We want a small laser weeding robot for growing clubs and farm schools that weed young vegetables by hand and can't spray. It straddles one bed, drives along, stops, finds the weeds and burns them. We'll make about five a year. The members look after it themselves with hexagon keys and spanners. It works in dust and wet-soil splash, but not in rain.

The wheel paths are 525 mm apart, centre to centre, and 80 mm wide. On level ground it has to pass over a crop 40 mm tall anywhere between the wheels, and 250 mm tall in the middle 150 mm. All its wheels should stay on the ground with a gentle 200 mm hump under one of them. I'd like 0.15 m/s, and it must turn round on the spot at the end of a bed. At each stop it should reach any weed in a patch 300 mm across by 200 mm along. For the van it can be at most 1,150 mm long, 850 mm high and 25 kg, laptop included, and people will lift it by either end. The clubs charge 12.8 V packs, so it runs on one: two hours at an average of 55 W.

The club's own laptop does the seeing. It measures 390 x 265 x 30 mm, weighs 2.5 kg, runs on its own battery, has two USB sockets free and must come off without tools. The plot is fenced and watched, and everyone wears goggles. Even so, the beam must go off by itself if a hand moves in the patch or the robot tips over, and one button must stop everything. The beam must never reach the wheels. For making it we have machining, casting and moulding suppliers, printing, presswork, sheet and tube work, welding, a wood shop, coating and board assembly.

# The design

## What the bed asks for

I size everything at the 25 kg limit, which puts 61 N on each wheel. On soil with a friction of 0.6, a wheel can push or scrub with 37 N. Three cases matter:

- **Turning on the spot.** The front and rear wheels of one side scrub in opposite directions. With axles 419 mm from the middle, that twists each side's suspension by 2 x 37 N x 0.419 m = 31 N m.
- **Lifting by the nose.** 245 N x 419 / (419 + 288) = 145 N, taken as 150 N.
- **A 200 mm hump under one wheel.**

## Layout

| Choice | Taken | Passed over | Why |
|---|---|---|---|
| Uneven ground | Two rockers, linked so that the body takes their mean angle | Rigid frame | A 200 mm hump leaves a rigid frame on three wheels |
| | | Four sprung arms | They follow the ground, but the body sways while the laser aims |
| Link between rockers | Bar across the back with two rods | Bevel gears in the body | Gears need a sealed case; the bar turns on bought bearings and rod ends |
| Turning | Skid steering | Steered wheels | Steering adds pivots and drives at every foot |
| Aiming | Two-axis gimbal | Cross slides | Slides need rails as long as the patch, hanging in the dust |

The wheelbase is 838 mm, so the robot is 1,013 mm long over 175 mm wheels. A 200 mm hump tilts one rocker by asin(200/838) = 13.8°. The body takes half, so each rocker moves 6.9° against it. Rubber buffers stop it at 10°.

## Rockers and their shaft

Each rocker is an inverted V of 45 x 20 x 1.5 box tube, which leaves the middle of the bed free. Scrubbing bends a leg by 37 N x 0.6 m = 22 N m, about 30 MPa across the shaft hole.

One fixed shaft crosses the body. Beside the 31 N m of twist, half the weight acts 116 mm outside the clamp: 123 N x 0.116 m = 14 N m. Together they make 34 N m. A 17 mm tube with a 12 mm bore has a section modulus of 363 mm³, so it sees 94 MPa. A solid 12 mm shaft would see 200 MPa, about where plain stainless steel yields.

A single self-aligning flange bearing would let the legs splay. Each rocker therefore has two, one on each face of the tube and 32 mm apart, carrying about 1 kN each in a turn.

The differential bar turns on a pin behind the body. Lifting the nose loads this pin with 150 N x 288/300 = 144 N, or about 70 N a rod.

## Wheels that slip before the motors stall

With even load a wheel slips at 37 N x 0.0875 m = 3.2 N m. The geared motors are rated at 4.5 N m and held electrically to 8 N m. If two wheels carry everything, the slip limit is 6.4 N m, which the peak covers for short spells. At 21 rpm the robot does 0.19 m/s.

The wheel stands 26 mm outside its bearing. Weight and scrub load that bearing with 61 N x 0.026 m + 37 N x 0.0875 m = 4.8 N m. A double-row bearing in a turned housing is there to take this, so the gearbox shaft passes torque only. With two wheels carrying everything it is 9.6 N m, still to be checked against the bearing's rating.

## Aiming, seeing and shutting off

The gimbal's axes cross 362 mm above the soil. Roll of ±25° covers 2 x 362 x tan 25° = 338 mm across, and pitch of ±20° covers 264 mm along. About 0.3 kg swings with its centre within 50 mm of the axes and needs 0.15 N m; each servo is rated at 0.6 N m. Hard stops at 28° of roll hold the beam 193 mm from the middle on level ground, and the tyres begin at 235 mm.

The camera and a motion sensor look straight down through the floor. The sensor's 80° cone covers a circle of 328 mm radius on the soil; the beam's farthest corner is 311 mm from its centre.

The stop button and a 25° tip-over switch drop a self-holding relay that feeds motors, servos and laser. The laser's own relay also needs the key and the motion sensor's contact, which opens on motion or loss of power.

A 12.8 V, 10 Ah battery holds 128 Wh, which is 2.3 hours at 55 W.

## Pieces for five robots a year

No mould or die pays at this volume.

| Pieces | Material | Process | What it asks of the shape |
|---|---|---|---|
| Body frame | S235, 1.5 mm | Laser, one fold, weld | 30 mm legs; mitred side corners |
| Body panels | DC01, 1 mm | Turret punch, spot weld | Plain edges for the welds |
| Floor, console | Aluminium 5052, 2 mm | Laser | Flat, every hole in one cut |
| Legs, posts | S235 box tube | Saw, drill, weld | Straight cuts |
| Pivot shaft | Stainless 304 tube | Cut, grind | One diameter |
| Wheel housings, hubs | Aluminium 6061, brass | Turn | Bearing seat and motor pilot in one chucking |
| Shaft clamps | Aluminium 6061 | Mill | Slit, pinched from below |
| Sleeves, ball spacers, post bushes | Stainless 303 | Turn | Plain steps |
| Differential bar | S235, zinc plated | Laser, fold | As the frame |
| Wheels, gimbal hood and yoke, board cover | PETG | Print | A flat face to print on; wheels in two halves |
| Motor guards, laser cradle | ASA | Print | ASA for sun and warmth |
| Lid | Acrylic | Laser | Flat |
| Cable ducts | PVC trunking | Saw | Open slit |

The panels' perforated fields are 35% open, so air passes through the body without a fan. Splash gets in too, so the control board has its own box, open only downward; its temperature has to be tested.

Bought: gearmotors, servos, bearings, rod ends, laser, camera, sensor, battery, switches, plugs and fasteners.

## Leads to moving feet

Each motor lead plugs into a sealed socket in the floor near the pivot, where the rocker moves least. It hangs in a short loop, runs down a duct under the leg and is gripped at the foot. The servo leads end at couplings on the floor. Two USB leads reach the laptop from under the lid.

## Building and repairing it

1. Weld and coat the shell and the rockers.
2. Bolt the drives to the feet and fit the wheels.
3. Lock the shaft in the right rocker, push it through the clamps, tighten them, then add the left rocker.
4. Fit the bar and trim the rods until the body is level.
5. Build up the floor with gimbal, battery and sensors, and screw it on from below with six M5 screws. It is notched past the rocker stops, so it drops out with the rockers on.
6. Add board box, console, lid and laptop.

With its wheel off and its lead unplugged and freed, a drive comes out on four screws.

## Check against the brief

| Target | Verdict |
|---|---|
| 525 mm paths, 80 mm wide | Met: 525 mm track, 55 mm tyres |
| Crop 40 mm between the wheels | Met: just under 50 mm at the motor guards |
| Crop 250 mm in the middle 150 mm | Met: 295 mm under the tilted laser, about 195 mm between motor leads |
| 200 mm hump | Met: 838 x sin 20° = 287 mm at the stops |
| 0.15 m/s | Met: 0.19 m/s |
| Turn on the spot | To be tested on soft soil |
| Patch 300 x 200 mm | Met: 338 x 264 mm |
| Finding and burning weeds | Not shown: how surely the laptop finds weeds, and the time that 5 W of light needs for each, have to be worked out by trials, also at the corners of the gimbal's reach, where the beam is 63 mm longer |
| 1,150 mm long, 850 mm high | Met: 1,013 and 745 mm |
| 25 kg | Estimated at 20 kg; to be weighed |
| Lifting by either end | Missed: there are no handles, and the bar at the back tips when held off centre. The body's frame needs a handle at each end, the rear one where the swinging bar can't pinch a hand; lifting by them, at about 70 N a rod, is then to be tested |
| 12.8 V, 55 W, two hours | Capacity met; the average draw is to be tested |
| Laptop off without tools | Met: hook-and-loop pads, two USB plugs |
| Beam off for a hand or a fall; one stop button | Missed for a hand held 100 mm above the patch's rear corners, which is outside the sensor's cone; otherwise wired so, with the sensitivity to be tested. A second motion sensor towards the rear, its contact in series with the first, must cover these corners without seeing the warm laser swing; its place has to be worked out |
| Beam clear of the wheels | Met by hard stops on level ground. With a rocker on its buffer the beam reaches 430 x tan 28° = 228 mm, 7 mm short of the tyre; if the printed stops give by over half a degree, they must be set closer |
| Hexagon keys and spanners | Missed: the board box and servos need a cross-head screwdriver, the wheel bearings circlip pliers and a press, the motor leads a soldering iron. Hexagon socket screws must replace the cross-head ones, with threaded inserts at the servos, and each club needs a spare drive with bearing and lead fitted |
| Dust and splash | Open: the motors' vented backs and bare tabs stick out of their guards, 68 mm above the soil. They need covers; then all is to be tested |

Weak spots that remain:

- The beam is open, so fence and goggles stay essential.
- The long wheelbase scuffs the soil in turns.
- One degree of servo play moves the spot 6 mm, so the camera has to check each burn.
- A charring weed may trip the motion sensor and end that shot.
- Once a hand lies still, the sensor's contact closes after 0.5 s and the beam can return. After a trip while the robot stands, the laser's relay must stay off until start is pressed, even if a charring weed caused it. Trips while driving mustn't lock it, or every stop would need a press.
- There is no brake; only the gearing holds the robot on a slope. This has to be tested at 25 kg with the power off, on a ramp raised until the robot creeps; it may then work only on plots well below that slope.
- The laptop lies uncovered. It needs a splash cover that leaves its vents free.

The model below doesn't have these changes yet. No robot is released before they are all made and tried, and before its steepest permitted slope is marked on it.

design.py (build123d, millimetres) builds the pieces and their assembly, and ends with product, the parts list, where each made piece names the folder of its shop programs. Its other words: bodies: what moves as one, the first standing still; joins: how the copies of a body hold; joints: a tree, each at 0 in the pose drawn; holds_by: the pair that keeps a setting, or hand, or load; flexible: thin and springy; stops: copies that meet at the end of a range; loops: pins that close a linkage; rolls: how it runs on the floor; cables: drawn only; order: each copy with the way it comes from, and how far; show: about six seconds of the product at work; along: threaded on before the wire is fixed; yearly: how many are made in a year; spec: the ratings, loads, sizes and flows of such a product; drives: what moves each axis; tools: tool points with their payload. Part 1 of 3:

FILE: design.py
"""Laser weeding robot: a perforated body on two rockers, four driven wheels and a laser on a two-axis gimbal."""

import math
from types import SimpleNamespace

from build123d import *


def sin(angle):
    return math.sin(math.radians(angle))


def cos(angle):
    return math.cos(math.radians(angle))


def tan(angle):
    return math.tan(math.radians(angle))


# X points to the nose and Y to the left; the origin lies on the ground under the rocker pivot.
X, Y, Z = Vector(1, 0, 0), Vector(0, 1, 0), Vector(0, 0, 1)
SIDES = (-1, 1)  # right, left
CORNERS = [(side, end) for side in SIDES for end in (-1, 1)]  # right rear, right front, left rear, left front
ON_END = (Align.CENTER, Align.CENTER, Align.MIN)
CLEAR = {3: 3.4, 4: 4.5, 5: 5.5, 6: 6.6, 8: 9}  # ISO 273 clearance holes
CORE = {4: 3.3, 5: 4.2, 6: 5}  # tap drill
CLINCH_HOLE = {4: 5.4, 5: 6.4}
WASHER_BORE, WASHER_D, WASHER_T = 8.4, 16, 1.6  # ISO 7089, M8

# Wheels
WHEEL_D, WHEEL_W, TRACK = 175, 55, 525
RIM_T, WEB_T, WEB_BLEND = 3, 10, 10
TREAD_H, TREAD_W, TREAD_RIBS, TREAD_SWEEP = 1.5, 7, 24, 18
SPOKES, WINDOW_AT, WINDOW_LONG, WINDOW_WIDE = 5, 74, 36, 27.5
NAVE_D, NAVE_FACE, NUT_RECESS_D, NUT_SEAT = 64, 7.5, 28, 3.3
BOSS_D, SOCKET_DEPTH, HUB_SEAT = 40, 10, -4.5  # hexagon socket
DOWEL_D, DOWEL_L, DOWEL_AT = 4, 16, 80  # in the ends of two spokes
DOWELS = [(DOWEL_AT * cos(k * 180 / SPOKES), DOWEL_AT * sin(k * 180 / SPOKES)) for k in (1, 5)]
WHEEL_TURN = (60, 180, 300, 120)  # of each wheel on its hexagon
HUB_AF, NOSE_D, NOSE_L, NOSE_THREAD, DIMPLE_D = 22, 12, 16, 10, 4

# Rockers
LEG_ANGLE, LEG_L, APEX = 40, 547, 4.5  # the legs' axes cross APEX above the pivot
LEG_H, POST_W, TUBE_W, TUBE_T, TUBE_R, LEG_Y = 45, 40, 20, 1.5, 2.5, 190
LEG_END, FOOT_BOLTS_U, FOOT_BOLT_V = 522, (493, 513), 14
AXLE_Z = WHEEL_D / 2
PIVOT_Z = AXLE_Z + LEG_L * sin(LEG_ANGLE) - APEX
ROCK = 10
SHAFT_D, SHAFT_BORE, SHAFT_L, SHAFT_PLAY, SHAFT_LEAD, SHAFT_HOLE = 17, 12, 440, 0.02, 0.4, 20
SLEEVE_HOLE, SLEEVE_PLAY, SLEEVE_BORE, SPIGOT_D, SPIGOT_L = 10, 0.05, 5.2, 6.8, 4
PIVOT_SPACER_D = 32
POST_X, POST_Z, POST_TOP, POST_HOLE, DRAIN_D = -293, PIVOT_Z - 130, 9, 9, 5
POST_FOOT = PIVOT_Z + APEX + LEG_H / 2 / cos(LEG_ANGLE) + POST_X * tan(LEG_ANGLE) - POST_Z
DRAIN_Z = POST_FOOT - POST_W / 2 * tan(LEG_ANGLE) + 7
DUCT_W, DUCT_H, DUCT_T, DUCT_EDGE, DUCT_FROM, DUCT_L = 14, 8, 1, 1, 48, 420
DUCT_SLIT = 3  # the lead is pressed in from below
TIE_U = 190

# Gearmotor 36GP-555 and the foot that carries it; heights count outward from the leg's middle plane
GEARBOX_D, GEARBOX_L, MOTOR_D, MOTOR_L, MOTOR_TAB, MOTOR_FACE = 36, 41, 39, 57, 14, 22
PILOT_D, PILOT_H, MOTOR_PCD = 22, 2, 28
MOTOR_SHAFT_D, MOTOR_SHAFT_L, MOTOR_FLAT = 8, 25, 3
FOOT_W, FOOT_TIP, FOOT_END, FOOT_T, GUARD_IN, GUARD_BORE, CHEEK_T, GUARD_PLAY = 52, 28, 66, 4, 28, 42, 6, 0.15
TONGUE_W, TONGUE_T, TONGUE_END = 41, 16.6, 62  # fills the tube between the foot bolts
LEAD_D, LEAD_X, LEAD_Y = 4, 44, 24.7  # the groove that grips the motor's lead
FOOT_FACE, CHEEK_FACE = TUBE_W / 2 + FOOT_T, -TUBE_W / 2 - GUARD_PLAY - CHEEK_T
MOTOR_SCREWS = [(MOTOR_PCD / 2 * cos(a), MOTOR_PCD / 2 * sin(a)) for a in (45, 135, 225, 315)]
FOOT_BOLTS = [(LEG_L - u, v) for u in FOOT_BOLTS_U for v in (-FOOT_BOLT_V, FOOT_BOLT_V)]

# Wheel bearing 3904 with its DIN 471 and DIN 472 circlips, the housing and the hub's journal
BEARING_BORE, BEARING_D, BEARING_W, BEARING_AT, BEARING_FIT = 20, 37, 13, 40, 0.01
HUB_CLIP = SimpleNamespace(groove=19, width=1.3, t=1.2, rim=24.2, lugs=27)
BORE_CLIP = SimpleNamespace(groove=39, width=1.6, t=1.5, rim=31.8, lugs=28)
HOUSING_D, HOUSING_END, HOUSING_ROOM, HOUSING_WALL, HOUSING_PITCH, HOUSING_LEAD = 43, 57, 34, 4, 36, 0.5
HOUSING_FLANGE_D, HOUSING_FLANGE_T, HOUSING_SPIGOT_D, HOUSING_SPIGOT_L, HOUSING_PLAY = 59, 6, 42, 3, 0.3
HOUSING_SCREWS = [(a * HOUSING_PITCH / 2, b * HOUSING_PITCH / 2) for a in SIDES for b in SIDES]
HUB_FROM, HUB_SCREW_AT, HUB_BORE_DEPTH = 28, 34, 20
HUB_SHOULDER, HUB_TO = BEARING_AT + BEARING_W, TRACK / 2 + HUB_SEAT - LEG_Y

# Flange bearings, to the KFL catalogue
KFL003 = SimpleNamespace(bore=17, bolts=56, length=71, width=46, hole=7, flange=7, boss=40, height=12, ring=26, reach=18.5, screw=5)
KFL08 = SimpleNamespace(bore=8, bolts=37, length=48, width=27, hole=4.8, flange=4, boss=24, height=7.5, ring=14, reach=12, screw=3)

# Body
BODY_W, BODY_H, REAR, NOSE = 315, 300, -272, 288
CHAMFER_RUN, CHAMFER_ANGLE = 110, 35
HALF = BODY_W / 2
BOTTOM = PIVOT_Z - 39.5
TOP, MIDDLE, BROW = BOTTOM + BODY_H, BOTTOM + BODY_H / 2, NOSE - CHAMFER_RUN
CHAMFER_RISE, SLANT_L = CHAMFER_RUN * tan(CHAMFER_ANGLE), CHAMFER_RUN / cos(CHAMFER_ANGLE)
NOSE_H = BODY_H - 2 * CHAMFER_RISE

# Slotted angle 30 x 30 x 1.5
FLANGE, ANGLE_T, ANGLE_R = 30, 1.5, 1.5
SLOT_L, SLOT_W, SLOT_PITCH, SLOT_LINE = 12, 7, 20, 19
CROSS_L, RAIL_Y = BODY_W - 2 * FLANGE, HALF - SLOT_LINE
DECK_SCREWS_X, CLAMP_SCREW_X = (-250, -30, 150), 14
DECK_SCREWS = [(x, side * RAIL_Y) for side in SIDES for x in DECK_SCREWS_X]
CLAMP_SCREWS = [(end * CLAMP_SCREW_X, side * RAIL_Y) for side, end in CORNERS]
STRIP_W, STRIP_T, STRIP_L = 40, 3, 296

# Perforated sheet R5 T8
MESH_T, MESH_HOLE, MESH_PITCH, MESH_INSET = 1, 5, 8, 4
MESH_ROW = MESH_PITCH * cos(30)
SIDE_MARGIN, END_MARGIN = 15, 26
PLATE_L, PLATE_H, PLATE_T, PLATE_X, PLATE_Z = 278, 40, 2, -6, BOTTOM + 180
PLATE_TAPE, DUCT_TAPE, TAPE_T = (270, 25), (DUCT_L - 10, 10), 0.8
DUCT_V = -LEG_H / 2 - TAPE_T - DUCT_H / 2

# Lid and laptop
LID_T, LID_FROM, LID_TO, LID_GAP, LID_SPACER_AF, WAVE_T = 4, -262, 170, 12, 10, 0.5
LID_TOP = TOP + LID_GAP + LID_T
LAPTOP_W, LAPTOP_D, LAPTOP_H, LAPTOP_X = 390, 265, 30, -42
PAD_L, PAD_W, PAD_T, PAD_X, PAD_Y = 50, 25, 4, 140, 80  # hook-and-loop pads
USB_PORTS, USB_W, USB_H, USB_GRIP, USB_DEPTH, USB_PLUG_L = ((22, 18), (46, 12)), 12, 4.5, 0.04, 10, 34  # USB-A

# Differential
BAR_Z, BAR_L, BAR_HEEL, BAR_CUT_BACK, BAR_HOLE = PIVOT_Z + 120, 380, 17, 28, 12
ROD_X, ROD_Y, ROD_RISE, ROD_D, ROD_L, ROD_THREAD = -307, 180, 7, 6, 218, 22
BALL_D, BALL_W, EYE_D, EYE_W, SHANK_L, SHANK_THREAD = 12.7, 9, 20, 6.75, 30, 14  # ISO 12240-4 rod end, size 6
BALL_SPACER_D, BALL_SPACER_L, BALL_SPACER_BORE = 9, 3.9, 6.2
POST_BUSH_D, POST_BUSH_FLANGE, POST_BUSH_T = POST_HOLE - 0.1, 12, 1
BAR_FRONT = ROD_X - BALL_W / 2 - BALL_SPACER_L
BAR_BACK = BAR_FRONT - ANGLE_T
PIN_AF, PIN_D, PIN_JOURNAL, PIN_STUD = 16, 8, 42, 17
PIN_SHOULDER = REAR - STRIP_T - BAR_FRONT - KFL08.reach

# Shaft clamps and rocker stops
CLAMP_W, CLAMP_T, CLAMP_OVER, CLAMP_SLIT = 40, 15, 16, 2
CLAMP_UNDER = PIVOT_Z - BOTTOM - ANGLE_T
CLAMP_TAP, CLAMP_DRILL = 11, 15
FLOOR_T, FLOOR_INSET, FLOOR_NOTCH, FLOOR_NOTCH_Y = 2, 2, (70, 107), 131
UNDER = BOTTOM - FLOOR_T
PEG_D, PEG_HOLE, PEG_L, PEG_PAD_W, BUFFER_D, BUFFER_T, BUFFER_Y = 12, 12.2, 38, 36, 20, 4, 144.5
PEG_U = (PIVOT_Z - BOTTOM + BUFFER_T + PEG_D / 2 + APEX * cos(ROCK)) / sin(LEG_ANGLE - ROCK)
BUFFER_X = PEG_U * cos(LEG_ANGLE - ROCK) - APEX * sin(ROCK)

# Standard servo with a 25-tooth disc horn
SERVO_L, SERVO_W, SERVO_H, SERVO_AXIS = 40, 20, 40, 10
TAB_L, TAB_T, TAB_DROP, TAB_PITCH = 54.5, 2.5, 10, (49, 10)
HORN_D, HORN_T, HORN_FACE, HORN_PCD, HORN_TAP, HEAD_ROOM = 20, 3, 6.5, 14, 8, 6.5
SERVO_MID = SERVO_L / 2 - SERVO_AXIS
TAB_HOLES = [(SERVO_MID + a * TAB_PITCH[0] / 2, b * TAB_PITCH[1] / 2) for a in SIDES for b in SIDES]
SEAT_T, SERVO_PLAY, TAPPING_PILOT = 8, 0.6, 2.3

# Gimbal and laser; lengths along X, except the well's, count from the point where the two axes meet
AIM = Vector(-66, 0, BOTTOM - 33)
ROLL, PITCH, ROLL_STOP = 25, 20, 28
LASER_W, LASER_H, LENS_D, LENS_L, LASER_SCREW_X, LASER_SCREW_Z = 33, 66, 14, 8, 8, -27
ROLL_HORN, CRADLE_T, FENCE_TOP, YOKE_T, YOKE_H = -31, 6, -24, 5, 24
PITCH_HORN = LASER_W / 2 + CRADLE_T
ROLL_SEAT, PITCH_SEAT = ROLL_HORN - HORN_FACE - TAB_DROP, PITCH_HORN + HORN_FACE + TAB_DROP
HOOD_BACK, HOOD_FRONT, HOOD_RIGHT, HOOD_LEFT, HOOD_DROP, HOOD_WALL, HOOD_ROOF = -67, -22, -35, 44, 17, 4, 8
HOOD_TAB_DROP, HOOD_TAB_END = 25, -8
FINGER_FROM, FINGER_TO, FINGER_W, LUG_T, LUG_H = 18, 28, 12, 6, 6.5  # the roll stop
HOOD_SCREWS, INSERT_HOLE, INSERT_L = [(x, y) for x in (-61, -46) for y in (-22, 34)], 5.6, 6
SHIELD_H, SHIELD_T, SHIELD_EDGE = 40, 1, 6
LASER_WELL = (-100, -35, -42, 80)

# On the floor and in the nose
SHEET_T, SHEET_R = 2, 2
BATTERY_L, BATTERY_W, BATTERY_H, BATTERY_X, BATTERY_TABS = 151, 65, 95, -190, ((22, 62), (-22, 62))
TRAY_L, TRAY_LIP, STRAP_W, STRAP_SCREW_Y, FOAM_L, FOAM_T, FOAM_GAP = 204, 16, 25, 93, 120, 4, 2.8
GROMMET_AT, GROMMET_HOLE, GROMMET_BORE = (-144, -32), 16, 8.2
CLIP_W, CLIP_L, CLIP_BASE, CLIP_ROOM, CLIP_GAP = 20, 16, 2, 12, 4.2
CLIP_PLACES = [((-68, 92, BOTTOM), Z, X), ((125, 35, BOTTOM), Z, X), ((-68, -62, BOTTOM), Z, -Y), ((REAR + 17, 74, TOP), Z, -X)]
COUPLING_L, COUPLING_W, COUPLING_H, COUPLINGS_AT = 28, 10, 6, ((-84, -100), (-70, -100))
CAMERA_W, CAMERA_H, CAMERA_X, CAMERA_SCREW_Y, CAMERA_LENS_D, CAMERA_LENS_L = 38, 24, 125, 14, 14, 16
LARGE_BUSH, SMALL_BUSH, BUSH_PLAY = 22, 12, 0.5
BUSH_L, SHORT_BUSH_L, TAB_OUT, TAB_APART = 26, 12, 7, 3.5
SENSOR_AT, TILT_AT, TILT_H, FUSES_AT, CHARGE_AT = (50, 0), (85, 0), 20, ((-135, 105), (-135, 65)), (-190, 116)
MOTOR_SOCKETS = [(-33 + 15 * end, side * 110) for side, end in CORNERS]
PLUG_D, PLUG_DROP, PLUG_REACH, PLUG_THREAD = 11, 15, 20, 7  # IEC 61076-2-104, M8

# Console on the nose's upper slope; its holes are keyed to IEC 60947-5-1
CONSOLE_L, CONSOLE_W, CONSOLE_SCREW_U, CONTROL_PITCH, KEY_W, KEY_REACH = 122, 296, 40, 50, 3.2, 12.85
CONSOLE_SCREWS = [(end * CONSOLE_SCREW_U, side * RAIL_Y) for side, end in CORNERS]
CONTROLS = {name: (k - 2) * CONTROL_PITCH for k, name in enumerate(("key", "start", "stop", "lamp", "main"))}

# Control board: it hangs on four of the right panel's perforations
BOARD_PITCH = (26 * MESH_ROW, 9 * MESH_PITCH)
BOARD_L, BOARD_W, BOARD_T, BOARD_POST, STANDOFF_D, SOCKET_H = 196, 88, 2, 12, 7.1, 7
BOARD_X, BOARD_Z = 38, BOTTOM + 168.5
BOARD_HOLES = [(a * BOARD_PITCH[0] / 2, b * BOARD_PITCH[1] / 2) for a in SIDES for b in SIDES]
MOTOR_PLUGS = [(36 - 26 * n, -37) for n in range(4)]
BUS_TESTS, BUS_TEST_D = ((42, -2), (48, -33)), 1.5
SOCKETS = {"supply": (-70, -33), "console": (-68, 37), "tilt": (-48, 37), "sensor": (-34, 37), "laser": (-10, 37),
           "roll servo": (24, 38.5), "pitch servo": (38, 38.5), "usb": (68, -43.5)}
COVER_L, COVER_FROM, COVER_TO, COVER_WALL, COVER_ROOF, COVER_POST, COVER_R = 206, -70, 49, 1.5, 2, 35, 4
BACK_T, BACK_RIM, GASKET_T, GASKET_GAP, GASKET_W = 1, 4, 3, 2, 7.5
LEAD_NOTCH, LEAD_NOTCH_H = (-78, 74), 20
COVER_RIM = BACK_T + GASKET_GAP - BOARD_POST


def at(origin, z=Z, x=None):
    return Plane(Vector(origin), x_dir=x, z_dir=z).location


def block(x0, x1, y0, y1, z0, z1, mode=Mode.ADD):
    with Locations(((x0 + x1) / 2, (y0 + y1) / 2, (z0 + z1) / 2)):
        Box(abs(x1 - x0), abs(y1 - y0), abs(z1 - z0), mode=mode)


def rod(d, start, along, length, mode=Mode.ADD):
    with Locations(at(start, along)):
        Cylinder(d / 2, length, align=ON_END, mode=mode)


def bore(d, start, along, depth):
    rod(d, start, along, depth, Mode.SUBTRACT)


def half_section(*points):
    """The outline of a round piece, as radius and height."""
    with BuildSketch(Plane.XZ) as outline:
        Polygon(*points, align=None)
    return outline.sketch


def hexagon(af, z=0):
    with BuildSketch(Plane.XY.offset(z)) as outline:
        RegularPolygon(af / 2, 6, major_radius=False)
    return outline.sketch


# ---------------------------------------------------------------- Frame of slotted angle

def angle_layout(length, turns=(0, 0), bend=90, first=None, cut_back=0, face_holes=(), web_holes=(), web_plain=()):
    """A length of slotted angle, as u along its heel and v away from it. Its face is mitred for the corners that it turns."""
    a, b = (tan(turn / 2) for turn in turns)
    root = (ANGLE_R + ANGLE_T) * tan(bend / 2)
    first = length / 2 % SLOT_PITCH if first is None else first
    stations = [(first + k * SLOT_PITCH, 90 * (k % 2)) for k in range(int(length / SLOT_PITCH) + 1)]
    deep, land = SLOT_LINE + SLOT_L / 2, SLOT_L / 2 + 4

    def slots(start, end, holes):
        return [(u, SLOT_LINE, turn) for u, turn in stations if start + land <= u <= end - land and all(abs(u - h[0]) > land + h[2] for h in holes)]

    web = (ANGLE_T * a + cut_back, length - ANGLE_T * b - cut_back)
    return SimpleNamespace(
        bend=bend, root=root, web=web, knee=(root * a + cut_back, length - root * b - cut_back),
        face=[(root * a, root), (length - root * b, root), (length - FLANGE * b, FLANGE), (FLANGE * a, FLANGE)],
        face_holes=face_holes, face_slots=slots(deep * a, length - deep * b, face_holes), web_holes=web_holes, web_slots=slots(*web, [*web_holes, *[(u, 0, 0) for u in web_plain]]))


SIDE_RAIL = angle_layout(BROW - REAR, (90, CHAMFER_ANGLE), first=DECK_SCREWS_X[0] - REAR, web_plain=[s * BUFFER_X - REAR for s in SIDES],
                         web_holes=[(x - REAR, SLOT_LINE, CLINCH_HOLE[5]) for x in DECK_SCREWS_X] + [(s * CLAMP_SCREW_X - REAR, SLOT_LINE, CLEAR[5]) for s in SIDES])
SLANT = angle_layout(SLANT_L, (CHAMFER_ANGLE, 90 - CHAMFER_ANGLE), web_holes=[(SLANT_L / 2 + s * CONSOLE_SCREW_U, SLOT_LINE, CLINCH_HOLE[5]) for s in SIDES])
REAR_UPRIGHT = angle_layout(BODY_H, (90, 90))
NOSE_UPRIGHT = angle_layout(NOSE_H, (90 - CHAMFER_ANGLE, 90 - CHAMFER_ANGLE))
REAR_RAIL = angle_layout(CROSS_L)
BROW_RAIL = angle_layout(CROSS_L, bend=CHAMFER_ANGLE)
NOSE_RAIL = angle_layout(CROSS_L, bend=90 - CHAMFER_ANGLE)
BAR = angle_layout(BAR_L, cut_back=BAR_CUT_BACK, face_holes=[(BAR_L / 2, BAR_HEEL, BAR_HOLE)]
                   + [(BAR_L / 2 + s * KFL08.bolts / 2, BAR_HEEL, CLEAR[4]) for s in SIDES] + [(BAR_L / 2 + s * ROD_Y, BAR_HEEL - ROD_RISE, CLEAR[6]) for s in SIDES])


def pierced(plane, outline, holes=(), slots=(), corner=0):
    """A flat outline with round holes (u, v, d) and the angle's slots (u, v, turn)."""
    with BuildSketch(plane) as flat:
        Polygon(*outline, align=None)
        if corner:
            fillet(flat.vertices(), corner)
        for d in {hole[2] for hole in holes}:
            with Locations(*[hole[:2] for hole in holes if hole[2] == d]):
                Circle(d / 2, mode=Mode.SUBTRACT)
        if slots:
            with Locations(*[Location((u, v), turn) for u, v, turn in slots]):
                SlotOverall(SLOT_L, SLOT_W, mode=Mode.SUBTRACT)
    return flat.sketch


def rectangle(u0, u1, v0, v1):
    return [(u0, v0), (u1, v0), (u1, v1), (u0, v1)]


def slotted_angle(a, mirrored=False):
    web_plane = Plane((0, 0, 0), x_dir=X, z_dir=(0, -sin(a.bend), -cos(a.bend)))
    with BuildPart() as angle:
        extrude(pierced(Plane.XY, a.face, a.face_holes, a.face_slots), ANGLE_T)
        revolve(pierced(Plane.XZ.offset(-a.root), rectangle(*a.knee, 0, ANGLE_T)), Axis((0, a.root, ANGLE_R + ANGLE_T), -X), a.bend)
        extrude(pierced(web_plane, rectangle(*a.web, a.root, FLANGE), a.web_holes, a.web_slots), -ANGLE_T)
        if mirrored:
            mirror(about=Plane.YZ, mode=Mode.REPLACE)
    return angle.part


def make_side_rail():
    return slotted_angle(SIDE_RAIL)


def make_mirrored_side_rail():
    return slotted_angle(SIDE_RAIL, mirrored=True)


def make_slant():
    return slotted_angle(SLANT)


def make_mirrored_slant():
    return slotted_angle(SLANT, mirrored=True)


def make_rear_upright():
    return slotted_angle(REAR_UPRIGHT)


def make_nose_upright():
    return slotted_angle(NOSE_UPRIGHT)


def make_rear_rail():
    return slotted_angle(REAR_RAIL)


def make_brow_rail():
    return slotted_angle(BROW_RAIL)


def make_nose_rail():
    return slotted_angle(NOSE_RAIL)


def make_differential_bar():
    return slotted_angle(BAR)


# ---------------------------------------------------------------- Flat pieces

def flat_layout(t, outline, holes=(), slots=(), corner=0, windows=(), keyed=(), tapped=()):
    return SimpleNamespace(t=t, outline=outline, holes=list(holes), slots=slots, corner=corner, windows=windows, keyed=list(keyed), tapped=list(tapped))


def flat_piece(f):
    with BuildPart() as sheet:
        extrude(pierced(Plane.XY, f.outline, f.holes + f.keyed + f.tapped, f.slots, f.corner), f.t, clean=False)
        for window in f.windows:
            extrude(pierced(Plane.XY, window, corner=f.corner), f.t, mode=Mode.SUBTRACT)
        for u, v, _ in f.keyed:
            block(u, u + KEY_REACH, v - KEY_W / 2, v + KEY_W / 2, 0, f.t, Mode.SUBTRACT)
    return sheet.part


def perforation(field, through=(0, 0), plain=()):
    """Staggered holes within a convex field, one of them at through, leaving the round patches (u, v, d) plain."""
    reach = int(max(math.dist(p, through) for p in field) / MESH_ROW) + 1
    grid = [(through[0] + (i + j % 2 / 2) * MESH_PITCH, through[1] + j * MESH_ROW) for j in range(-reach, reach + 1) for i in range(-reach, reach + 1)]
    for a, b in zip(field, field[1:] + field[:1]):
        grid = [(u, v) for u, v in grid if (b[0] - a[0]) * (v - a[1]) >= (b[1] - a[1]) * (u - a[0])]
    return [(u, v, MESH_HOLE) for u, v in grid if all(math.dist((u, v), p[:2]) > p[2] / 2 + MESH_HOLE for p in plain)]


def side_outline(inset):
    """The body's side, as height above its middle and X."""
    high, cheek = BODY_H / 2 - inset, NOSE_H / 2 - inset * tan(45 - CHAMFER_ANGLE / 2)
    brow = BROW - inset * tan(CHAMFER_ANGLE / 2)
    return [(-high, REAR + inset), (high, REAR + inset), (high, brow), (cheek, NOSE - inset), (-cheek, NOSE - inset), (-high, brow)]


def end_outline(height, inset):
    return rectangle(inset - height / 2, height / 2 - inset, inset - HALF, HALF - inset)


def end_panel(height, holes=()):
    return flat_layout(MESH_T, end_outline(height, MESH_INSET), perforation(end_outline(height, END_MARGIN), plain=holes) + list(holes))


def floor_outline():
    """It is notched round the buffers, so that it drops out past the rockers' pegs."""
    edge, (near, far) = HALF - FLOOR_INSET, FLOOR_NOTCH
    notches = [p for a, b in ((-far, -near), (near, far)) for p in ((a, edge), (a, FLOOR_NOTCH_Y), (b, FLOOR_NOTCH_Y), (b, edge))]
    left = [(REAR + FLOOR_INSET, edge), *notches, (BROW - FLOOR_INSET, edge)]
    return [(x, -y) for x, y in left] + left[::-1]


def cover_outline(out):
    return rectangle(-COVER_L / 2 - out, COVER_L / 2 + out, COVER_FROM - out, COVER_TO + out)


SHAFT_PORT = (PIVOT_Z - MIDDLE, 0, SHAFT_HOLE)
SIDE_PANEL = flat_layout(MESH_T, side_outline(MESH_INSET), [SHAFT_PORT]
                         + perforation(side_outline(SIDE_MARGIN), (BOARD_Z + BOARD_PITCH[1] / 2 - MIDDLE, BOARD_X - BOARD_PITCH[0] / 2), [SHAFT_PORT]))
REAR_PANEL = end_panel(BODY_H, [(BAR_Z - MIDDLE, 0, 28)])
LOWER_NOSE_PANEL = end_panel(SLANT_L)
FRONT_PANEL = end_panel(NOSE_H)
CONSOLE_PANEL = flat_layout(SHEET_T, rectangle(-CONSOLE_L / 2, CONSOLE_L / 2, -CONSOLE_W / 2, CONSOLE_W / 2), [(*p, CLEAR[5] + 0.5) for p in CONSOLE_SCREWS],
                            corner=5, keyed=[(0, v, LARGE_BUSH + BUSH_PLAY) for v in CONTROLS.values()])
REAR_STRIP = flat_layout(STRIP_T, rectangle(-STRIP_L / 2, STRIP_L / 2, -STRIP_W / 2, STRIP_W / 2), [(BAR_Z - MIDDLE, 0, CLEAR[8])],
                         [(k * SLOT_PITCH, 0, 90 * (k % 2)) for k in range(-6, 7) if abs(k * SLOT_PITCH - BAR_Z + MIDDLE) > 25], corner=2)
FOOT_PLATE = flat_layout(FOOT_T, rectangle(-FOOT_TIP, FOOT_END, -FOOT_W / 2, FOOT_W / 2), [(0, 0, HOUSING_SPIGOT_D + HOUSING_PLAY)],
                         corner=3, tapped=[(*p, 4) for p in HOUSING_SCREWS + FOOT_BOLTS])
PEG_PAD = flat_layout(STRIP_T, rectangle(-PEG_PAD_W / 2, PEG_PAD_W / 2, -PEG_PAD_W / 2, PEG_PAD_W / 2), [(0, 0, PEG_HOLE)], corner=3)
FLOOR = flat_layout(
    FLOOR_T, floor_outline(),
    [(*p, CLEAR[5] + 0.5) for p in DECK_SCREWS] + [(*p, 12) for p in CLAMP_SCREWS] + [(AIM.X + x, y, CLEAR[4]) for x, y in HOOD_SCREWS]
    + [(*p, SMALL_BUSH + BUSH_PLAY) for p in (TILT_AT, CHARGE_AT, *FUSES_AT, *MOTOR_SOCKETS)] + [(*GROMMET_AT, GROMMET_HOLE), (CAMERA_X, 0, CAMERA_LENS_D + 1), (*SENSOR_AT, LARGE_BUSH + BUSH_PLAY)]
    + [hole for s in SIDES for hole in ((BATTERY_X, s * STRAP_SCREW_Y, CLEAR[4]), (CAMERA_X, s * CAMERA_SCREW_Y, CLEAR[3]))],
    corner=5, windows=[rectangle(*LASER_WELL)])
LID = flat_layout(LID_T, rectangle(LID_FROM, LID_TO, -HALF, HALF), [(*p, 6.5) for p in DECK_SCREWS], corner=5)
NAME_PLATE = flat_layout(PLATE_T, rectangle(-PLATE_L / 2, PLATE_L / 2, -PLATE_H / 2, PLATE_H / 2), corner=1)
BEAM_SHIELD = flat_layout(SHIELD_T, rectangle(-LASER_W / 2, LASER_W / 2, SHIELD_EDGE - SHIELD_H, SHIELD_EDGE), [(s * LASER_SCREW_X, 0, CLEAR[3]) for s in SIDES], corner=3)
BATTERY_PAD = flat_layout(FOAM_T, rectangle(-STRAP_W / 2, STRAP_W / 2, -FOAM_L / 2, FOAM_L / 2), corner=2)
CONTROL_BOARD = flat_layout(BOARD_T, rectangle(-BOARD_L / 2, BOARD_L / 2, -BOARD_W / 2, BOARD_W / 2), [(*p, 4.3) for p in BOARD_HOLES] + [(*p, BUS_TEST_D) for p in BUS_TESTS])
BOARD_PLATE = flat_layout(BACK_T, cover_outline(BACK_RIM), [(*p, STANDOFF_D) for p in BOARD_HOLES], corner=5)
COVER_GASKET = flat_layout(GASKET_T, cover_outline((GASKET_W - COVER_WALL) / 2), corner=3, windows=[cover_outline(-(GASKET_W + COVER_WALL) / 2)])


def make_side_panel():
    return flat_piece(SIDE_PANEL)


def make_rear_panel():
    return flat_piece(REAR_PANEL)


def make_console():
    """It roofs the nose and carries the controls, which are fitted and wired on the bench."""
    return flat_piece(CONSOLE_PANEL)


def make_lower_nose_panel():
    return flat_piece(LOWER_NOSE_PANEL)


def make_front_panel():
    return flat_piece(FRONT_PANEL)


def make_rear_strip():
    return flat_piece(REAR_STRIP)


def make_foot_plate():
    """It is welded to the leg's outer face and carries the wheel's housing."""
    return flat_piece(FOOT_PLATE)


def make_peg_pad():
    """It carries a stop peg's moment out to the corners of the leg's thin tube."""
    return flat_piece(PEG_PAD)


def make_floor():
    return flat_piece(FLOOR)


def make_lid():
    return flat_piece(LID)


def make_name_plate():
    return flat_piece(NAME_PLATE)


def make_beam_shield():
    return flat_piece(BEAM_SHIELD)


def make_battery_pad():
    return flat_piece(BATTERY_PAD)


def make_control_board():
    return flat_piece(CONTROL_BOARD)


def make_board_plate():
    return flat_piece(BOARD_PLATE)


def make_cover_gasket():
    return flat_piece(COVER_GASKET)


def make_board_cover():
    """It is open only downward, where the leads leave."""
    roof = BOARD_T + COVER_POST
    with BuildPart() as cover:
        extrude(pierced(Plane.XY.offset(COVER_RIM), cover_outline(0), [(*p, CLEAR[4]) for p in BOARD_HOLES], corner=COVER_R), roof + COVER_ROOF - COVER_RIM)
        extrude(pierced(Plane.XY.offset(COVER_RIM), cover_outline(-COVER_WALL), corner=COVER_R - COVER_WALL), roof - COVER_RIM, mode=Mode.SUBTRACT)
        block(*LEAD_NOTCH, COVER_FROM, COVER_FROM + COVER_WALL, COVER_RIM, COVER_RIM + LEAD_NOTCH_H, Mode.SUBTRACT)
    return cover.part


# ---------------------------------------------------------------- Folded brackets

def folded_layout(width, path, holes):
    """A strip along a centre line in X and Z. A hole is (leg of the path, distance from that leg's start, Y, diameter)."""
    return SimpleNamespace(width=width, path=path, holes=holes)


def folded_piece(f):
    with BuildPart() as strip:
        with BuildSketch(Plane.XZ):
            with BuildLine():
                FilletPolyline(*f.path, radius=SHEET_R + SHEET_T / 2)
            trace(line_width=SHEET_T)
        extrude(amount=f.width / 2, both=True)
        for leg, along, y, d in f.holes:
            start, end = (Vector(x, y, z) for x, z in f.path[leg:leg + 2])
            way = (end - start).normalized()
            bore(d, start + way * along - way.cross(Y) * SHEET_T, way.cross(Y), 2 * SHEET_T)
    return strip.part


MID_T = SHEET_T / 2
TRAY_X, STRAP_X, STRAP_Z = BATTERY_W / 2 + 0.5 + MID_T, BATTERY_L / 2 + 0.5 + MID_T, BATTERY_H + FOAM_GAP + MID_T
BATTERY_TRAY = folded_layout(TRAY_L, [(-TRAY_X, TRAY_LIP), (-TRAY_X, MID_T), (TRAY_X, MID_T), (TRAY_X, TRAY_LIP)], [(1, TRAY_X, s * STRAP_SCREW_Y, CLEAR[4]) for s in SIDES])
BATTERY_STRAP = folded_layout(STRAP_W, [(-TRAY_L / 2, MID_T), (-STRAP_X, MID_T), (-STRAP_X, STRAP_Z), (STRAP_X, STRAP_Z), (STRAP_X, MID_T), (TRAY_L / 2, MID_T)],
                              [(0, TRAY_L / 2 - STRAP_SCREW_Y, 0, CLINCH_HOLE[4]), (4, STRAP_SCREW_Y - STRAP_X, 0, CLINCH_HOLE[4])])


def make_battery_tray():
    return folded_piece(BATTERY_TRAY)


def make_battery_strap():
    return folded_piece(BATTERY_STRAP)


# ---------------------------------------------------------------- Rockers and differential

def in_leg(x):
    """A point at the pivot's height, x from it, as length along the leg and height above the leg's axis."""
    return x * cos(LEG_ANGLE) + APEX * sin(LEG_ANGLE), x * sin(LEG_ANGLE) - APEX * cos(LEG_ANGLE)


LEG_HOLES = [(LEG_L - x, v, CLEAR[4]) for x, v in FOOT_BOLTS]
DUCT_SECTION = [(s * u, v) for s in SIDES for u, v in (
    (DUCT_W / 2 - DUCT_EDGE, DUCT_H / 2), (DUCT_W / 2, DUCT_H / 2 - DUCT_EDGE), (DUCT_W / 2, DUCT_EDGE - DUCT_H / 2), (DUCT_W / 2 - DUCT_EDGE, -DUCT_H / 2),
    (DUCT_SLIT / 2, -DUCT_H / 2), (DUCT_SLIT / 2, DUCT_T - DUCT_H / 2), (DUCT_W / 2 - DUCT_T, DUCT_T - DUCT_H / 2), (DUCT_W / 2 - DUCT_T, DUCT_H / 2 - DUCT_T))[::s]]


def box_tube(plane, w, h):
    with BuildSketch(plane) as section:
        RectangleRounded(w, h, TUBE_R)
        RectangleRounded(w - 2 * TUBE_T, h - 2 * TUBE_T, TUBE_R - TUBE_T, mode=Mode.SUBTRACT)
    return section.sketch


def make_leg():
    with BuildPart() as leg:
        extrude(box_tube(Plane.YZ.offset(LEG_END), TUBE_W, LEG_H), -LEG_END - LEG_H)
        split(bisect_by=Plane((0, 0, 0), z_dir=(cos(LEG_ANGLE), 0, sin(LEG_ANGLE))))
        for u, v, d in LEG_HOLES + [(*in_leg(0), SHAFT_HOLE), (*in_leg(KFL003.bolts / 2), SLEEVE_HOLE)]:
            bore(d, (u, -TUBE_W / 2, v), Y, TUBE_W)
    return leg.part


def make_post():
    with BuildPart() as post:
        extrude(box_tube(Plane.XY.offset(POST_TOP), POST_W, TUBE_W), POST_FOOT - POST_TOP - POST_W)
        split(bisect_by=Plane((0, 0, POST_FOOT), z_dir=(-sin(LEG_ANGLE), 0, cos(LEG_ANGLE))))
        bore(POST_HOLE, (0, -TUBE_W / 2, 0), Y, TUBE_W)
        bore(DRAIN_D, (-POST_W / 2, 0, DRAIN_Z), X, TUBE_T)
    return post.part


def make_stop_peg():
    with BuildPart() as peg:
        Cylinder(PEG_D / 2, PEG_L, align=ON_END)
    return peg.part


def make_cable_duct():
    with BuildPart() as duct:
        extrude(pierced(Plane.YZ, DUCT_SECTION), DUCT_L, dir=X)
    return duct.part


def make_pivot_shaft():
    """The journal of the KFL003 inserts."""
    with BuildPart() as shaft:
        Cylinder((SHAFT_D - SHAFT_PLAY) / 2, SHAFT_L)
        chamfer(shaft.edges().filter_by(GeomType.CIRCLE), SHAFT_LEAD)
        Cylinder(SHAFT_BORE / 2, SHAFT_L, mode=Mode.SUBTRACT)
    return shaft.part


def make_shaft_clamp():
    """It swivels on one screw into line with the shaft; the second comes up through the rail and draws the slit shut."""
    with BuildPart() as clamp:
        block(-CLAMP_W / 2, CLAMP_W / 2, -CLAMP_T / 2, CLAMP_T / 2, -CLAMP_UNDER, CLAMP_OVER)
        bore(SHAFT_D, (0, -CLAMP_T / 2, 0), Y, CLAMP_T)
        chamfer(clamp.edges().filter_by(GeomType.CIRCLE), 0.5)
        block(0, CLAMP_W, -CLAMP_T, CLAMP_T, -CLAMP_SLIT / 2, CLAMP_SLIT / 2, Mode.SUBTRACT)
        bore(CLEAR[5], (CLAMP_SCREW_X, 0, 0), -Z, CLAMP_UNDER)
        bore(5, (CLAMP_SCREW_X, 0, 0), Z, CLAMP_OVER)
        bore(CORE[5], (-CLAMP_SCREW_X, 0, -CLAMP_UNDER), Z, CLAMP_DRILL)
        bore(5, (-CLAMP_SCREW_X, 0, -CLAMP_UNDER), Z, CLAMP_TAP)
    return clamp.part


# Turned bushes: the bore, then each step's diameter and length from the parted end on
BUSH_EDGE = 0.3
CRUSH_SLEEVE = (SLEEVE_BORE, (SPIGOT_D, SPIGOT_L), (SLEEVE_HOLE - SLEEVE_PLAY, TUBE_W), (SPIGOT_D, SPIGOT_L))
BALL_SPACER = (BALL_SPACER_BORE, (BALL_SPACER_D, BALL_SPACER_L))
POST_BUSH = (BALL_SPACER_BORE, (POST_BUSH_FLANGE, POST_BUSH_T), (POST_BUSH_D, (TUBE_W - BALL_W) / 2))
PIVOT_SPACER = (SHAFT_D + 0.5, (PIVOT_SPACER_D, LEG_Y - TUBE_W / 2 - KFL003.reach - HALF))


def turned_bush(hole, *steps):
    with BuildPart() as tube:
        height = 0
        for d, length in steps:
            rod(d, (0, 0, height), Z, length)
            height += length
        rims = tube.edges().filter_by(GeomType.CIRCLE).group_by(Axis.Z)
        chamfer([level.sort_by(SortBy.RADIUS)[-1] for level in rims], BUSH_EDGE)
        bore(hole, (0, 0, 0), Z, height)
    return tube.part


def make_crush_sleeve():
    """Its spigots dowel both flange bearings to the reamed holes in the leg, and so square the rocker to its shaft."""
    return turned_bush(*CRUSH_SLEEVE)


def make_ball_spacer():
    return turned_bush(*BALL_SPACER)


def make_post_bush():
    """It goes in from outside the post and bears on the lower ball."""
    return turned_bush(*POST_BUSH)


def make_pivot_spacer():
    """The rocker's inner ring stops against it, and it against the side rail."""
    return turned_bush(*PIVOT_SPACER)


def make_bar_pin():
    """An M8 stud at one end, the journal of the KFL08 inserts at the other."""
    journal, stud, tip = (PIN_D - SHAFT_PLAY) / 2, PIN_D / 2, PIN_SHOULDER + PIN_JOURNAL
    with BuildPart() as pin:
        revolve(half_section((0, -PIN_STUD), (stud - 1, -PIN_STUD), (stud, 1 - PIN_STUD), (stud, 0), (journal, 0), (journal, tip - 0.5), (journal - 0.5, tip), (0, tip)))
        extrude(hexagon(PIN_AF), PIN_SHOULDER)
    return pin.part


def make_tie_rod():
    with BuildPart() as tie:
        Cylinder(ROD_D / 2, ROD_L)
        chamfer(tie.edges().filter_by(GeomType.CIRCLE), 0.5)
    return tie.part


# ---------------------------------------------------------------- Wheel drives

def make_motor_guard():
    """It closes the leg and shields the gearbox, which it doesn't touch. Z runs outward along the axle and X up the leg."""
    root, wall = LEG_L - LEG_END, TUBE_W / 2
    with BuildPart() as guard:
        block(-FOOT_TIP, root, -FOOT_W / 2, FOOT_W / 2, -GUARD_IN, wall - 2 * GUARD_PLAY)
        block(root, FOOT_END, -FOOT_W / 2, FOOT_W / 2, CHEEK_FACE, -wall - GUARD_PLAY)
        fillet(guard.edges().filter_by(Axis.Y).filter_by(lambda e: e.center().Z < CHEEK_FACE + 1), 2)
        chamfer(guard.edges().filter_by(Axis.Y).group_by(Axis.X)[-1].sort_by(Axis.Z)[-1], 1)
        extrude(pierced(Plane.YZ.offset(root), rectangle(-TONGUE_W / 2, TONGUE_W / 2, -TONGUE_T / 2, TONGUE_T / 2), corner=1.5), TONGUE_END - root)
        chamfer(guard.edges().filter_by(lambda e: abs(e.center().X - TONGUE_END) < 0.01 and abs(e.center().Z) < wall), 1)
        bore(GUARD_BORE, (0, 0, wall), -Z, wall + GUARD_IN)
        chamfer(guard.edges().filter_by(GeomType.CIRCLE).group_by(Axis.Z)[0], 1)
        for x, y in FOOT_BOLTS:
            bore(CLEAR[4], (x, y, CHEEK_FACE), Z, wall - CHEEK_FACE)
        for s in SIDES:
            bore(LEAD_D + 0.2, (LEAD_X, s * LEAD_Y, CHEEK_FACE), Z, CHEEK_T)
    return guard.part


def make_wheel_housing():
    """The gearbox's pilot and the 3904 bearing share its axis; the set screw is reached through the hole that faces the ground."""
    back, flange = FOOT_FACE - HOUSING_SPIGOT_L, FOOT_FACE + HOUSING_FLANGE_T
    with BuildPart() as housing:
        rod(HOUSING_SPIGOT_D, (0, 0, back), Z, HOUSING_SPIGOT_L)
        rod(HOUSING_FLANGE_D, (0, 0, FOOT_FACE), Z, HOUSING_FLANGE_T)
        rod(HOUSING_D, (0, 0, flange), Z, HOUSING_END - flange)
        bore(GEARBOX_D + 1, (0, 0, back), Z, MOTOR_FACE - back)
        bore(BEARING_D, (0, 0, HOUSING_END), -Z, HOUSING_END - BEARING_AT)
        rims = housing.edges().filter_by(GeomType.CIRCLE).group_by(Axis.Z)
        chamfer(rims[0] + rims[-1], HOUSING_LEAD)
        bore(HOUSING_ROOM, (0, 0, BEARING_AT), -Z, BEARING_AT - MOTOR_FACE - HOUSING_WALL)
        bore(PILOT_D, (0, 0, MOTOR_FACE), Z, HOUSING_WALL)
        chamfer(housing.edges().filter_by(GeomType.CIRCLE).group_by(SortBy.RADIUS)[0].sort_by(Axis.Z)[0], HOUSING_LEAD)
        bore(BORE_CLIP.groove, (0, 0, HUB_SHOULDER), Z, BORE_CLIP.width)
        for x, y in MOTOR_SCREWS:
            bore(CLEAR[3], (x, y, MOTOR_FACE), Z, HOUSING_WALL)
        for x, y in HOUSING_SCREWS:
            bore(CLEAR[4], (x, y, FOOT_FACE), Z, HOUSING_FLANGE_T)
        bore(CLEAR[6], (0, 0, HUB_SCREW_AT), Y, HOUSING_D)
    return housing.part


def make_hub():
    """Its journal is pressed into the 3904 bearing, its bore takes the gearmotor's 8 mm shaft, and its nose is threaded M12."""
    journal, hole, tip = (BEARING_BORE + BEARING_FIT) / 2, MOTOR_SHAFT_D / 2, HUB_TO + NOSE_L
    with BuildPart() as hub:
        extrude(hexagon(HUB_AF, HUB_SHOULDER), HUB_TO - HUB_SHOULDER)
        revolve(half_section((0, HUB_FROM), (journal - 1, HUB_FROM), (journal, HUB_FROM + 1), (journal, HUB_SHOULDER), (0, HUB_SHOULDER)))
        revolve(half_section((0, HUB_TO), (NOSE_D / 2, HUB_TO), (NOSE_D / 2, tip - 1.2), (NOSE_D / 2 - 1.2, tip), (DIMPLE_D / 2, tip), (0, tip - DIMPLE_D / 2)))
        revolve(half_section(*rectangle(HUB_CLIP.groove / 2, journal, BEARING_AT - HUB_CLIP.width, BEARING_AT)), mode=Mode.SUBTRACT)
        revolve(half_section((0, HUB_FROM), (hole + 0.5, HUB_FROM), (hole, HUB_FROM + 0.5), (hole, HUB_FROM + HUB_BORE_DEPTH), (0, HUB_FROM + HUB_BORE_DEPTH)), mode=Mode.SUBTRACT)
        bore(6, (0, 0, HUB_SCREW_AT), Y, BEARING_BORE)
    return hub.part


def wheel_half(face):
    # The wheel is parted at the middle of its web, so that its inner (-1) and outer (1) half print flat without supports
    tyre, half, web = WHEEL_D / 2 - TREAD_H, WHEEL_W / 2, WEB_T / 2
    rim, boss = tyre - RIM_T, HUB_SEAT - SOCKET_DEPTH
    flare, wide, tip = rim - WEB_BLEND, 1.2 * half, 1.1 * half  # rim and ribs are trimmed to width together
    sweep, spoke_end = TREAD_SWEEP * tip / half, WEB_BLEND + 1
    chevron = [(0, 0), (sweep, tip), (sweep - TREAD_W, tip), (-TREAD_W, 0), (sweep - TREAD_W, -tip), (sweep, -tip)]
    with BuildPart() as rib:
        extrude(pierced(Plane.YZ.offset(rim - 2), chevron), 2 * RIM_T + 2)
        Cylinder(WHEEL_D / 2, 2 * wide, rotation=(0, 0, 180), mode=Mode.INTERSECT)
        Cylinder(tyre - 1, 2 * wide, rotation=(0, 0, 180), mode=Mode.SUBTRACT)
    with BuildPart() as wheel:
        with BuildSketch(Plane.XZ) as disc:
            Polygon((0, boss), (BOSS_D / 2, boss), (NAVE_D / 2, -web), (flare, -web), (flare + spoke_end, -web - spoke_end), (flare + spoke_end, web + spoke_end), (flare, web),
                    (NAVE_D / 2 + 4, web), (NAVE_D / 2 - 6, NAVE_FACE), (NUT_RECESS_D / 2, NAVE_FACE), (NUT_RECESS_D / 2, NUT_SEAT), (0, NUT_SEAT), align=None)
            fillet(disc.vertices().filter_by(lambda v: abs(v.X - flare) < 0.01).sort_by(Axis.Y)[-1], 2 * WEB_BLEND)
        revolve()
        with BuildSketch():
            with PolarLocations(WINDOW_AT, SPOKES):
                Ellipse(WINDOW_LONG, WINDOW_WIDE)
        extrude(amount=half, both=True, mode=Mode.SUBTRACT)
        revolve(half_section(*rectangle(rim, tyre, -wide, wide)))
        with PolarLocations(0, TREAD_RIBS, start_angle=2):
            add(rib.part)
        rod(2 * WHEEL_D, (0, 0, 0), Z * face, half, Mode.INTERSECT)
        for x, y in DOWELS:
            bore(DOWEL_D + 0.2, (x, y, 0), Z * face, DOWEL_L / 2 + 0.4)
        if face < 0:
            extrude(hexagon(HUB_AF + 0.3, HUB_SEAT), -SOCKET_DEPTH, mode=Mode.SUBTRACT)
        bore(NOSE_D + 0.4, (0, 0, boss), Z, WHEEL_W)
    return wheel.part


def make_inner_wheel_half():
    return wheel_half(-1)


def make_outer_wheel_half():
    return wheel_half(1)


# ---------------------------------------------------------------- Gimbal; its pieces are built round the point where the axes meet

ROLL_SERVO = at((ROLL_HORN - HORN_FACE, 0, 0), X, Y)
PITCH_SERVO = at((0, PITCH_HORN + HORN_FACE, 0), -Y, Z)


def servo_seat(place):
    """The window and screw pilots for a standard servo."""
    with Locations(place * Pos(SERVO_MID, 0, -TAB_DROP)):
        Box(SERVO_L + SERVO_PLAY, SERVO_W + SERVO_PLAY, SEAT_T, align=ON_END, mode=Mode.SUBTRACT)
    with Locations(*[place * Pos(x, y, -TAB_DROP) for x, y in TAB_HOLES]):
        Cylinder(TAPPING_PILOT / 2, SEAT_T, align=ON_END, mode=Mode.SUBTRACT)

def make_gimbal_hood():
    """Two lugs catch the yoke's finger, so that no command can roll the beam out past the wheels."""
    roof, wall = UNDER - AIM.Z, ROLL_SEAT + SEAT_T
    with BuildPart() as hood:
        block(HOOD_BACK, wall, HOOD_RIGHT, HOOD_LEFT, -HOOD_DROP, roof)
        block(wall, HOOD_FRONT, HOOD_RIGHT, HOOD_RIGHT + HOOD_WALL, -HOOD_DROP, roof)
        block(HOOD_BACK, ROLL_SEAT, HOOD_RIGHT + HOOD_WALL, HOOD_LEFT - HOOD_WALL, -HOOD_DROP, roof - HOOD_ROOF, Mode.SUBTRACT)
        block(ROLL_SEAT, wall, HOOD_RIGHT, HOOD_TAB_END, -HOOD_TAB_DROP, -HOOD_DROP)
        for s in SIDES:
            with Locations(Rot(-s * ROLL_STOP, 0, 0)):
                block(wall, wall + LUG_H, -FINGER_TO, -FINGER_FROM, s * FINGER_W / 2, s * (FINGER_W / 2 + LUG_T))
        servo_seat(ROLL_SERVO)
        for x, y in HOOD_SCREWS:
            bore(INSERT_HOLE, (x, y, roof), -Z, HOOD_ROOF)  # M4 heat-set inserts
    return hood.part


def make_gimbal_yoke():
    wide, tall, inner, finger = SERVO_W / 2 + 4, TAB_L / 2 + 3, PITCH_SEAT - SEAT_T, ROLL_HORN - ROLL_SEAT - SEAT_T - 1
    with BuildPart() as yoke:
        block(ROLL_HORN, ROLL_HORN + YOKE_T, -YOKE_H / 2, inner, -YOKE_H / 2, YOKE_H / 2)
        with BuildSketch(Plane.XZ.offset(-inner)):
            Polygon((ROLL_HORN, -YOKE_H / 2), (-wide, SERVO_MID - tall), (wide, SERVO_MID - tall), (wide, SERVO_MID + tall), (-wide, SERVO_MID + tall), (ROLL_HORN, YOKE_H / 2), align=None)
        extrude(amount=-SEAT_T)
        extrude(pierced(Plane.XY, [(ROLL_HORN + YOKE_T, inner - 5), (ROLL_HORN + YOKE_T + 5, inner), (ROLL_HORN + YOKE_T, inner)]), YOKE_H / 2, both=True)
        extrude(pierced(Plane.XY, [(ROLL_HORN + YOKE_T, 0), (ROLL_HORN, 0), (ROLL_HORN, finger - FINGER_FROM), (ROLL_HORN - finger, -FINGER_FROM),
                                   (ROLL_HORN - finger, -FINGER_TO), (ROLL_HORN + YOKE_T, -FINGER_TO)]), FINGER_W / 2, both=True)
        servo_seat(PITCH_SERVO)
        bore(HEAD_ROOM, (ROLL_HORN, 0, 0), X, YOKE_T)
        for s in SIDES:
            bore(CLEAR[3], (ROLL_HORN, s * HORN_PCD / 2, 0), X, YOKE_T)
    return yoke.part


def make_laser_cradle():
    half, back = LASER_W / 2, LASER_W / 2 + 0.3
    with BuildPart() as cradle:
        block(-half, half, half, PITCH_HORN, -LASER_H / 2, HORN_D / 2 + 3)
        block(-back - 3, -half, half, PITCH_HORN, -LASER_H / 2, FENCE_TOP)
        block(-back - 3, -back, -half, half, -LASER_H / 2, FENCE_TOP)
        bore(HEAD_ROOM, (0, PITCH_HORN, 0), -Y, 2.2)
        for s in SIDES:
            bore(CLEAR[3], (s * HORN_PCD / 2, half, 0), Y, CRADLE_T)
            bore(HEAD_ROOM, (s * HORN_PCD / 2, half, 0), Y, CRADLE_T / 2)
            bore(CLEAR[3], (s * LASER_SCREW_X, half, LASER_SCREW_Z), Y, CRADLE_T)
    return cradle.part


# ---------------------------------------------------------------- Bought units

def make_gearmotor():
    back = -GEARBOX_L - MOTOR_L
    with BuildPart() as motor:
        revolve(half_section((0, PILOT_H), (0, back - 4), (6, back - 4), (6.5, back), (MOTOR_D / 2 - 3, back), (MOTOR_D / 2 - 1.5, back + 1.5), (MOTOR_D / 2 - 1.5, back + 6), (MOTOR_D / 2, back + 6),
                             (MOTOR_D / 2, -GEARBOX_L - 6), (GEARBOX_D / 2, -GEARBOX_L - 6), (GEARBOX_D / 2, 0), (PILOT_D / 2, 0), (PILOT_D / 2, PILOT_H)))
        bore(MOTOR_SHAFT_D + 0.05, (0, 0, PILOT_H), -Z, 18)
        bore(4, (0, 0, back - 4), Z, 1.5)
        for x, y in MOTOR_SCREWS:
            bore(3, (x, y, 0), -Z, 8)
        with Locations((0, 0, back)), PolarLocations(10, 4, 45):
            Box(2.5, 7, 4, mode=Mode.SUBTRACT)
        for s in SIDES:
            block(-2, 2, s * MOTOR_TAB - 0.3, s * MOTOR_TAB + 0.3, back - 6, back)
    return motor.part


def make_gearmotor_shaft():
    with BuildPart() as shaft:
        rod(MOTOR_SHAFT_D - SHAFT_PLAY, (0, 0, PILOT_H - 18), Z, MOTOR_SHAFT_L + 18 - PILOT_H)
        block(-MOTOR_SHAFT_D, MOTOR_SHAFT_D, MOTOR_FLAT, MOTOR_SHAFT_D, 8, MOTOR_SHAFT_L, Mode.SUBTRACT)
    return shaft.part


def bearing_ring(r, flank, play):
    """A ring of the 3904, from its seat at r to the raceways' land; balls and seals are left out"""
    edge, land, mid = 0.3 if r < flank else -0.3, BEARING_BORE / 2 + 3 + play, BEARING_W / 2
    half = [(r, mid - 0.3), (r + edge, mid), (flank, mid), *([(flank, mid - 0.5), (land, mid - 0.5)] if play else []), (land, 3 + play), (land + 1.5, 3 + play)]
    with BuildPart() as ring:
        revolve(half_section(*[(x, mid + z) for x, z in half], *[(x, mid - z) for x, z in half[::-1]]))
    return ring.part


def make_wheel_bearing():
    return bearing_ring(BEARING_D / 2, BEARING_D / 2 - 2.5, 0.03)


def make_wheel_bearing_ring():
    return bearing_ring(BEARING_BORE / 2, BEARING_BORE / 2 + 3, 0)


def circlip(c):
    """Of even width, with the lugs and their holes for the pliers"""
    seat, rim, lugs = c.groove / 2, c.rim / 2, c.lugs / 2
    with BuildPart() as clip:
        revolve(half_section(*rectangle(seat, rim, 0, c.t)), Axis.Z, 345)
        for start in (0, 320):
            revolve(Rot(0, 0, start) * half_section(*rectangle(seat, lugs, 0, c.t)), Axis.Z, 25)
        with PolarLocations((seat + lugs) / 2, 2, 12.5, 640):
            Cylinder(1, 4 * c.t, mode=Mode.SUBTRACT)
    return clip.part


def make_hub_circlip():
    return circlip(HUB_CLIP)


def make_housing_circlip():
    return circlip(BORE_CLIP)


def insert_ring(k, play=0):
    r, groove = k.ring / 2 + play, k.height / 2
    return half_section((0, 1 - play), (r, 1 - play), (r, groove - 1.5 - play), (r + 1.5, groove - 1.5 - play), (r + 1.5, groove + 1.5 + play), (r, groove + 1.5 + play), (r, k.reach), (0, k.reach))


def flange_housing(k):
    ear = (k.length - k.bolts) / 2
    with BuildPart() as housing:
        with BuildSketch():
            with Locations((-k.bolts / 2, 0), (k.bolts / 2, 0)):
                Circle(ear)
            lean = math.degrees(math.acos((k.width / 2 - ear) / (k.bolts / 2)))
            flank = [(k.bolts / 2 + ear * cos(lean), ear * sin(lean)), (k.width / 2 * cos(lean), k.width / 2 * sin(lean))]
            upper = flank + [(-x, y) for x, y in flank[::-1]]
            Polygon(*upper, *[(-x, -y) for x, y in upper], align=None)
            Circle(k.width / 2)
            with Locations((-k.bolts / 2, 0), (k.bolts / 2, 0)):
                Circle(k.hole / 2, mode=Mode.SUBTRACT)
        extrude(amount=k.flange)
        Cylinder(k.boss / 2, k.height, align=ON_END)
        chamfer(housing.edges().group_by(Axis.Z)[-1], 1)
        revolve(insert_ring(k, 0.03), mode=Mode.SUBTRACT)
        bore(k.ring + 0.06, (0, 0, 0), Z, 1)
    return housing.part


def set_screw_height(k):
    return (k.height + k.reach) / 2


def flange_insert(k):
    with BuildPart() as ring:
        revolve(insert_ring(k))
        bore(k.bore, (0, 0, 0), Z, k.reach)
        bore(k.screw, (0, 0, set_screw_height(k)), Y, k.ring)
    return ring.part


def make_pivot_bearing():
    return flange_housing(KFL003)


def make_pivot_bearing_ring():
    return flange_insert(KFL003)


def make_bar_bearing():
    return flange_housing(KFL08)


def make_bar_bearing_ring():
    return flange_insert(KFL08)


def make_rod_end():
    with BuildPart() as eye:
        Cylinder(EYE_D / 2, EYE_W)
        with Locations(at((EYE_D / 2 - 2, 0, 0), X)):
            Cone(EYE_W / 2 - 0.2, 5, 6, align=ON_END)
        rod(10, (EYE_D / 2 + 4, 0, 0), X, SHANK_L - EYE_D / 2 - 4)
        rod(13, (SHANK_L, 0, 0), -X, 5)
        bore(ROD_D, (SHANK_L, 0, 0), -X, SHANK_THREAD)
        Sphere(BALL_D / 2 + 0.03, mode=Mode.SUBTRACT)
    return eye.part


def make_rod_end_ball():
    with BuildPart() as ball:
        Sphere(BALL_D / 2)
        Box(2 * BALL_D, 2 * BALL_D, BALL_W, mode=Mode.INTERSECT)
        Cylinder(3.03, BALL_D, mode=Mode.SUBTRACT)
    return ball.part


def make_servo():
    with BuildPart() as servo:
        block(-SERVO_AXIS, SERVO_L - SERVO_AXIS, -SERVO_W / 2, SERVO_W / 2, -SERVO_H, 0)
        fillet(servo.edges().filter_by(Axis.Z), 1.5)
        extrude(pierced(Plane.XY.offset(-TAB_DROP), rectangle(SERVO_MID - TAB_L / 2, SERVO_MID + TAB_L / 2, -9, 9), [(*p, CLEAR[3]) for p in TAB_HOLES]), -TAB_T)
        rod(13, (0, 0, 0), Z, 1.5)
        bore(6, (0, 0, 1.5), -Z, 10)
        with Locations((SERVO_MID, 0, -SERVO_H)), GridLocations(SERVO_L - 6, SERVO_W - 6, 2, 2):  # the case's four screws
            Cylinder(2.2, 3, mode=Mode.SUBTRACT)
            Cylinder(1.8, 1.5, align=ON_END)
            with PolarLocations(0, 2, angular_range=180):
                Box(2.2, 0.5, 1.6, mode=Mode.SUBTRACT)
    return servo.part
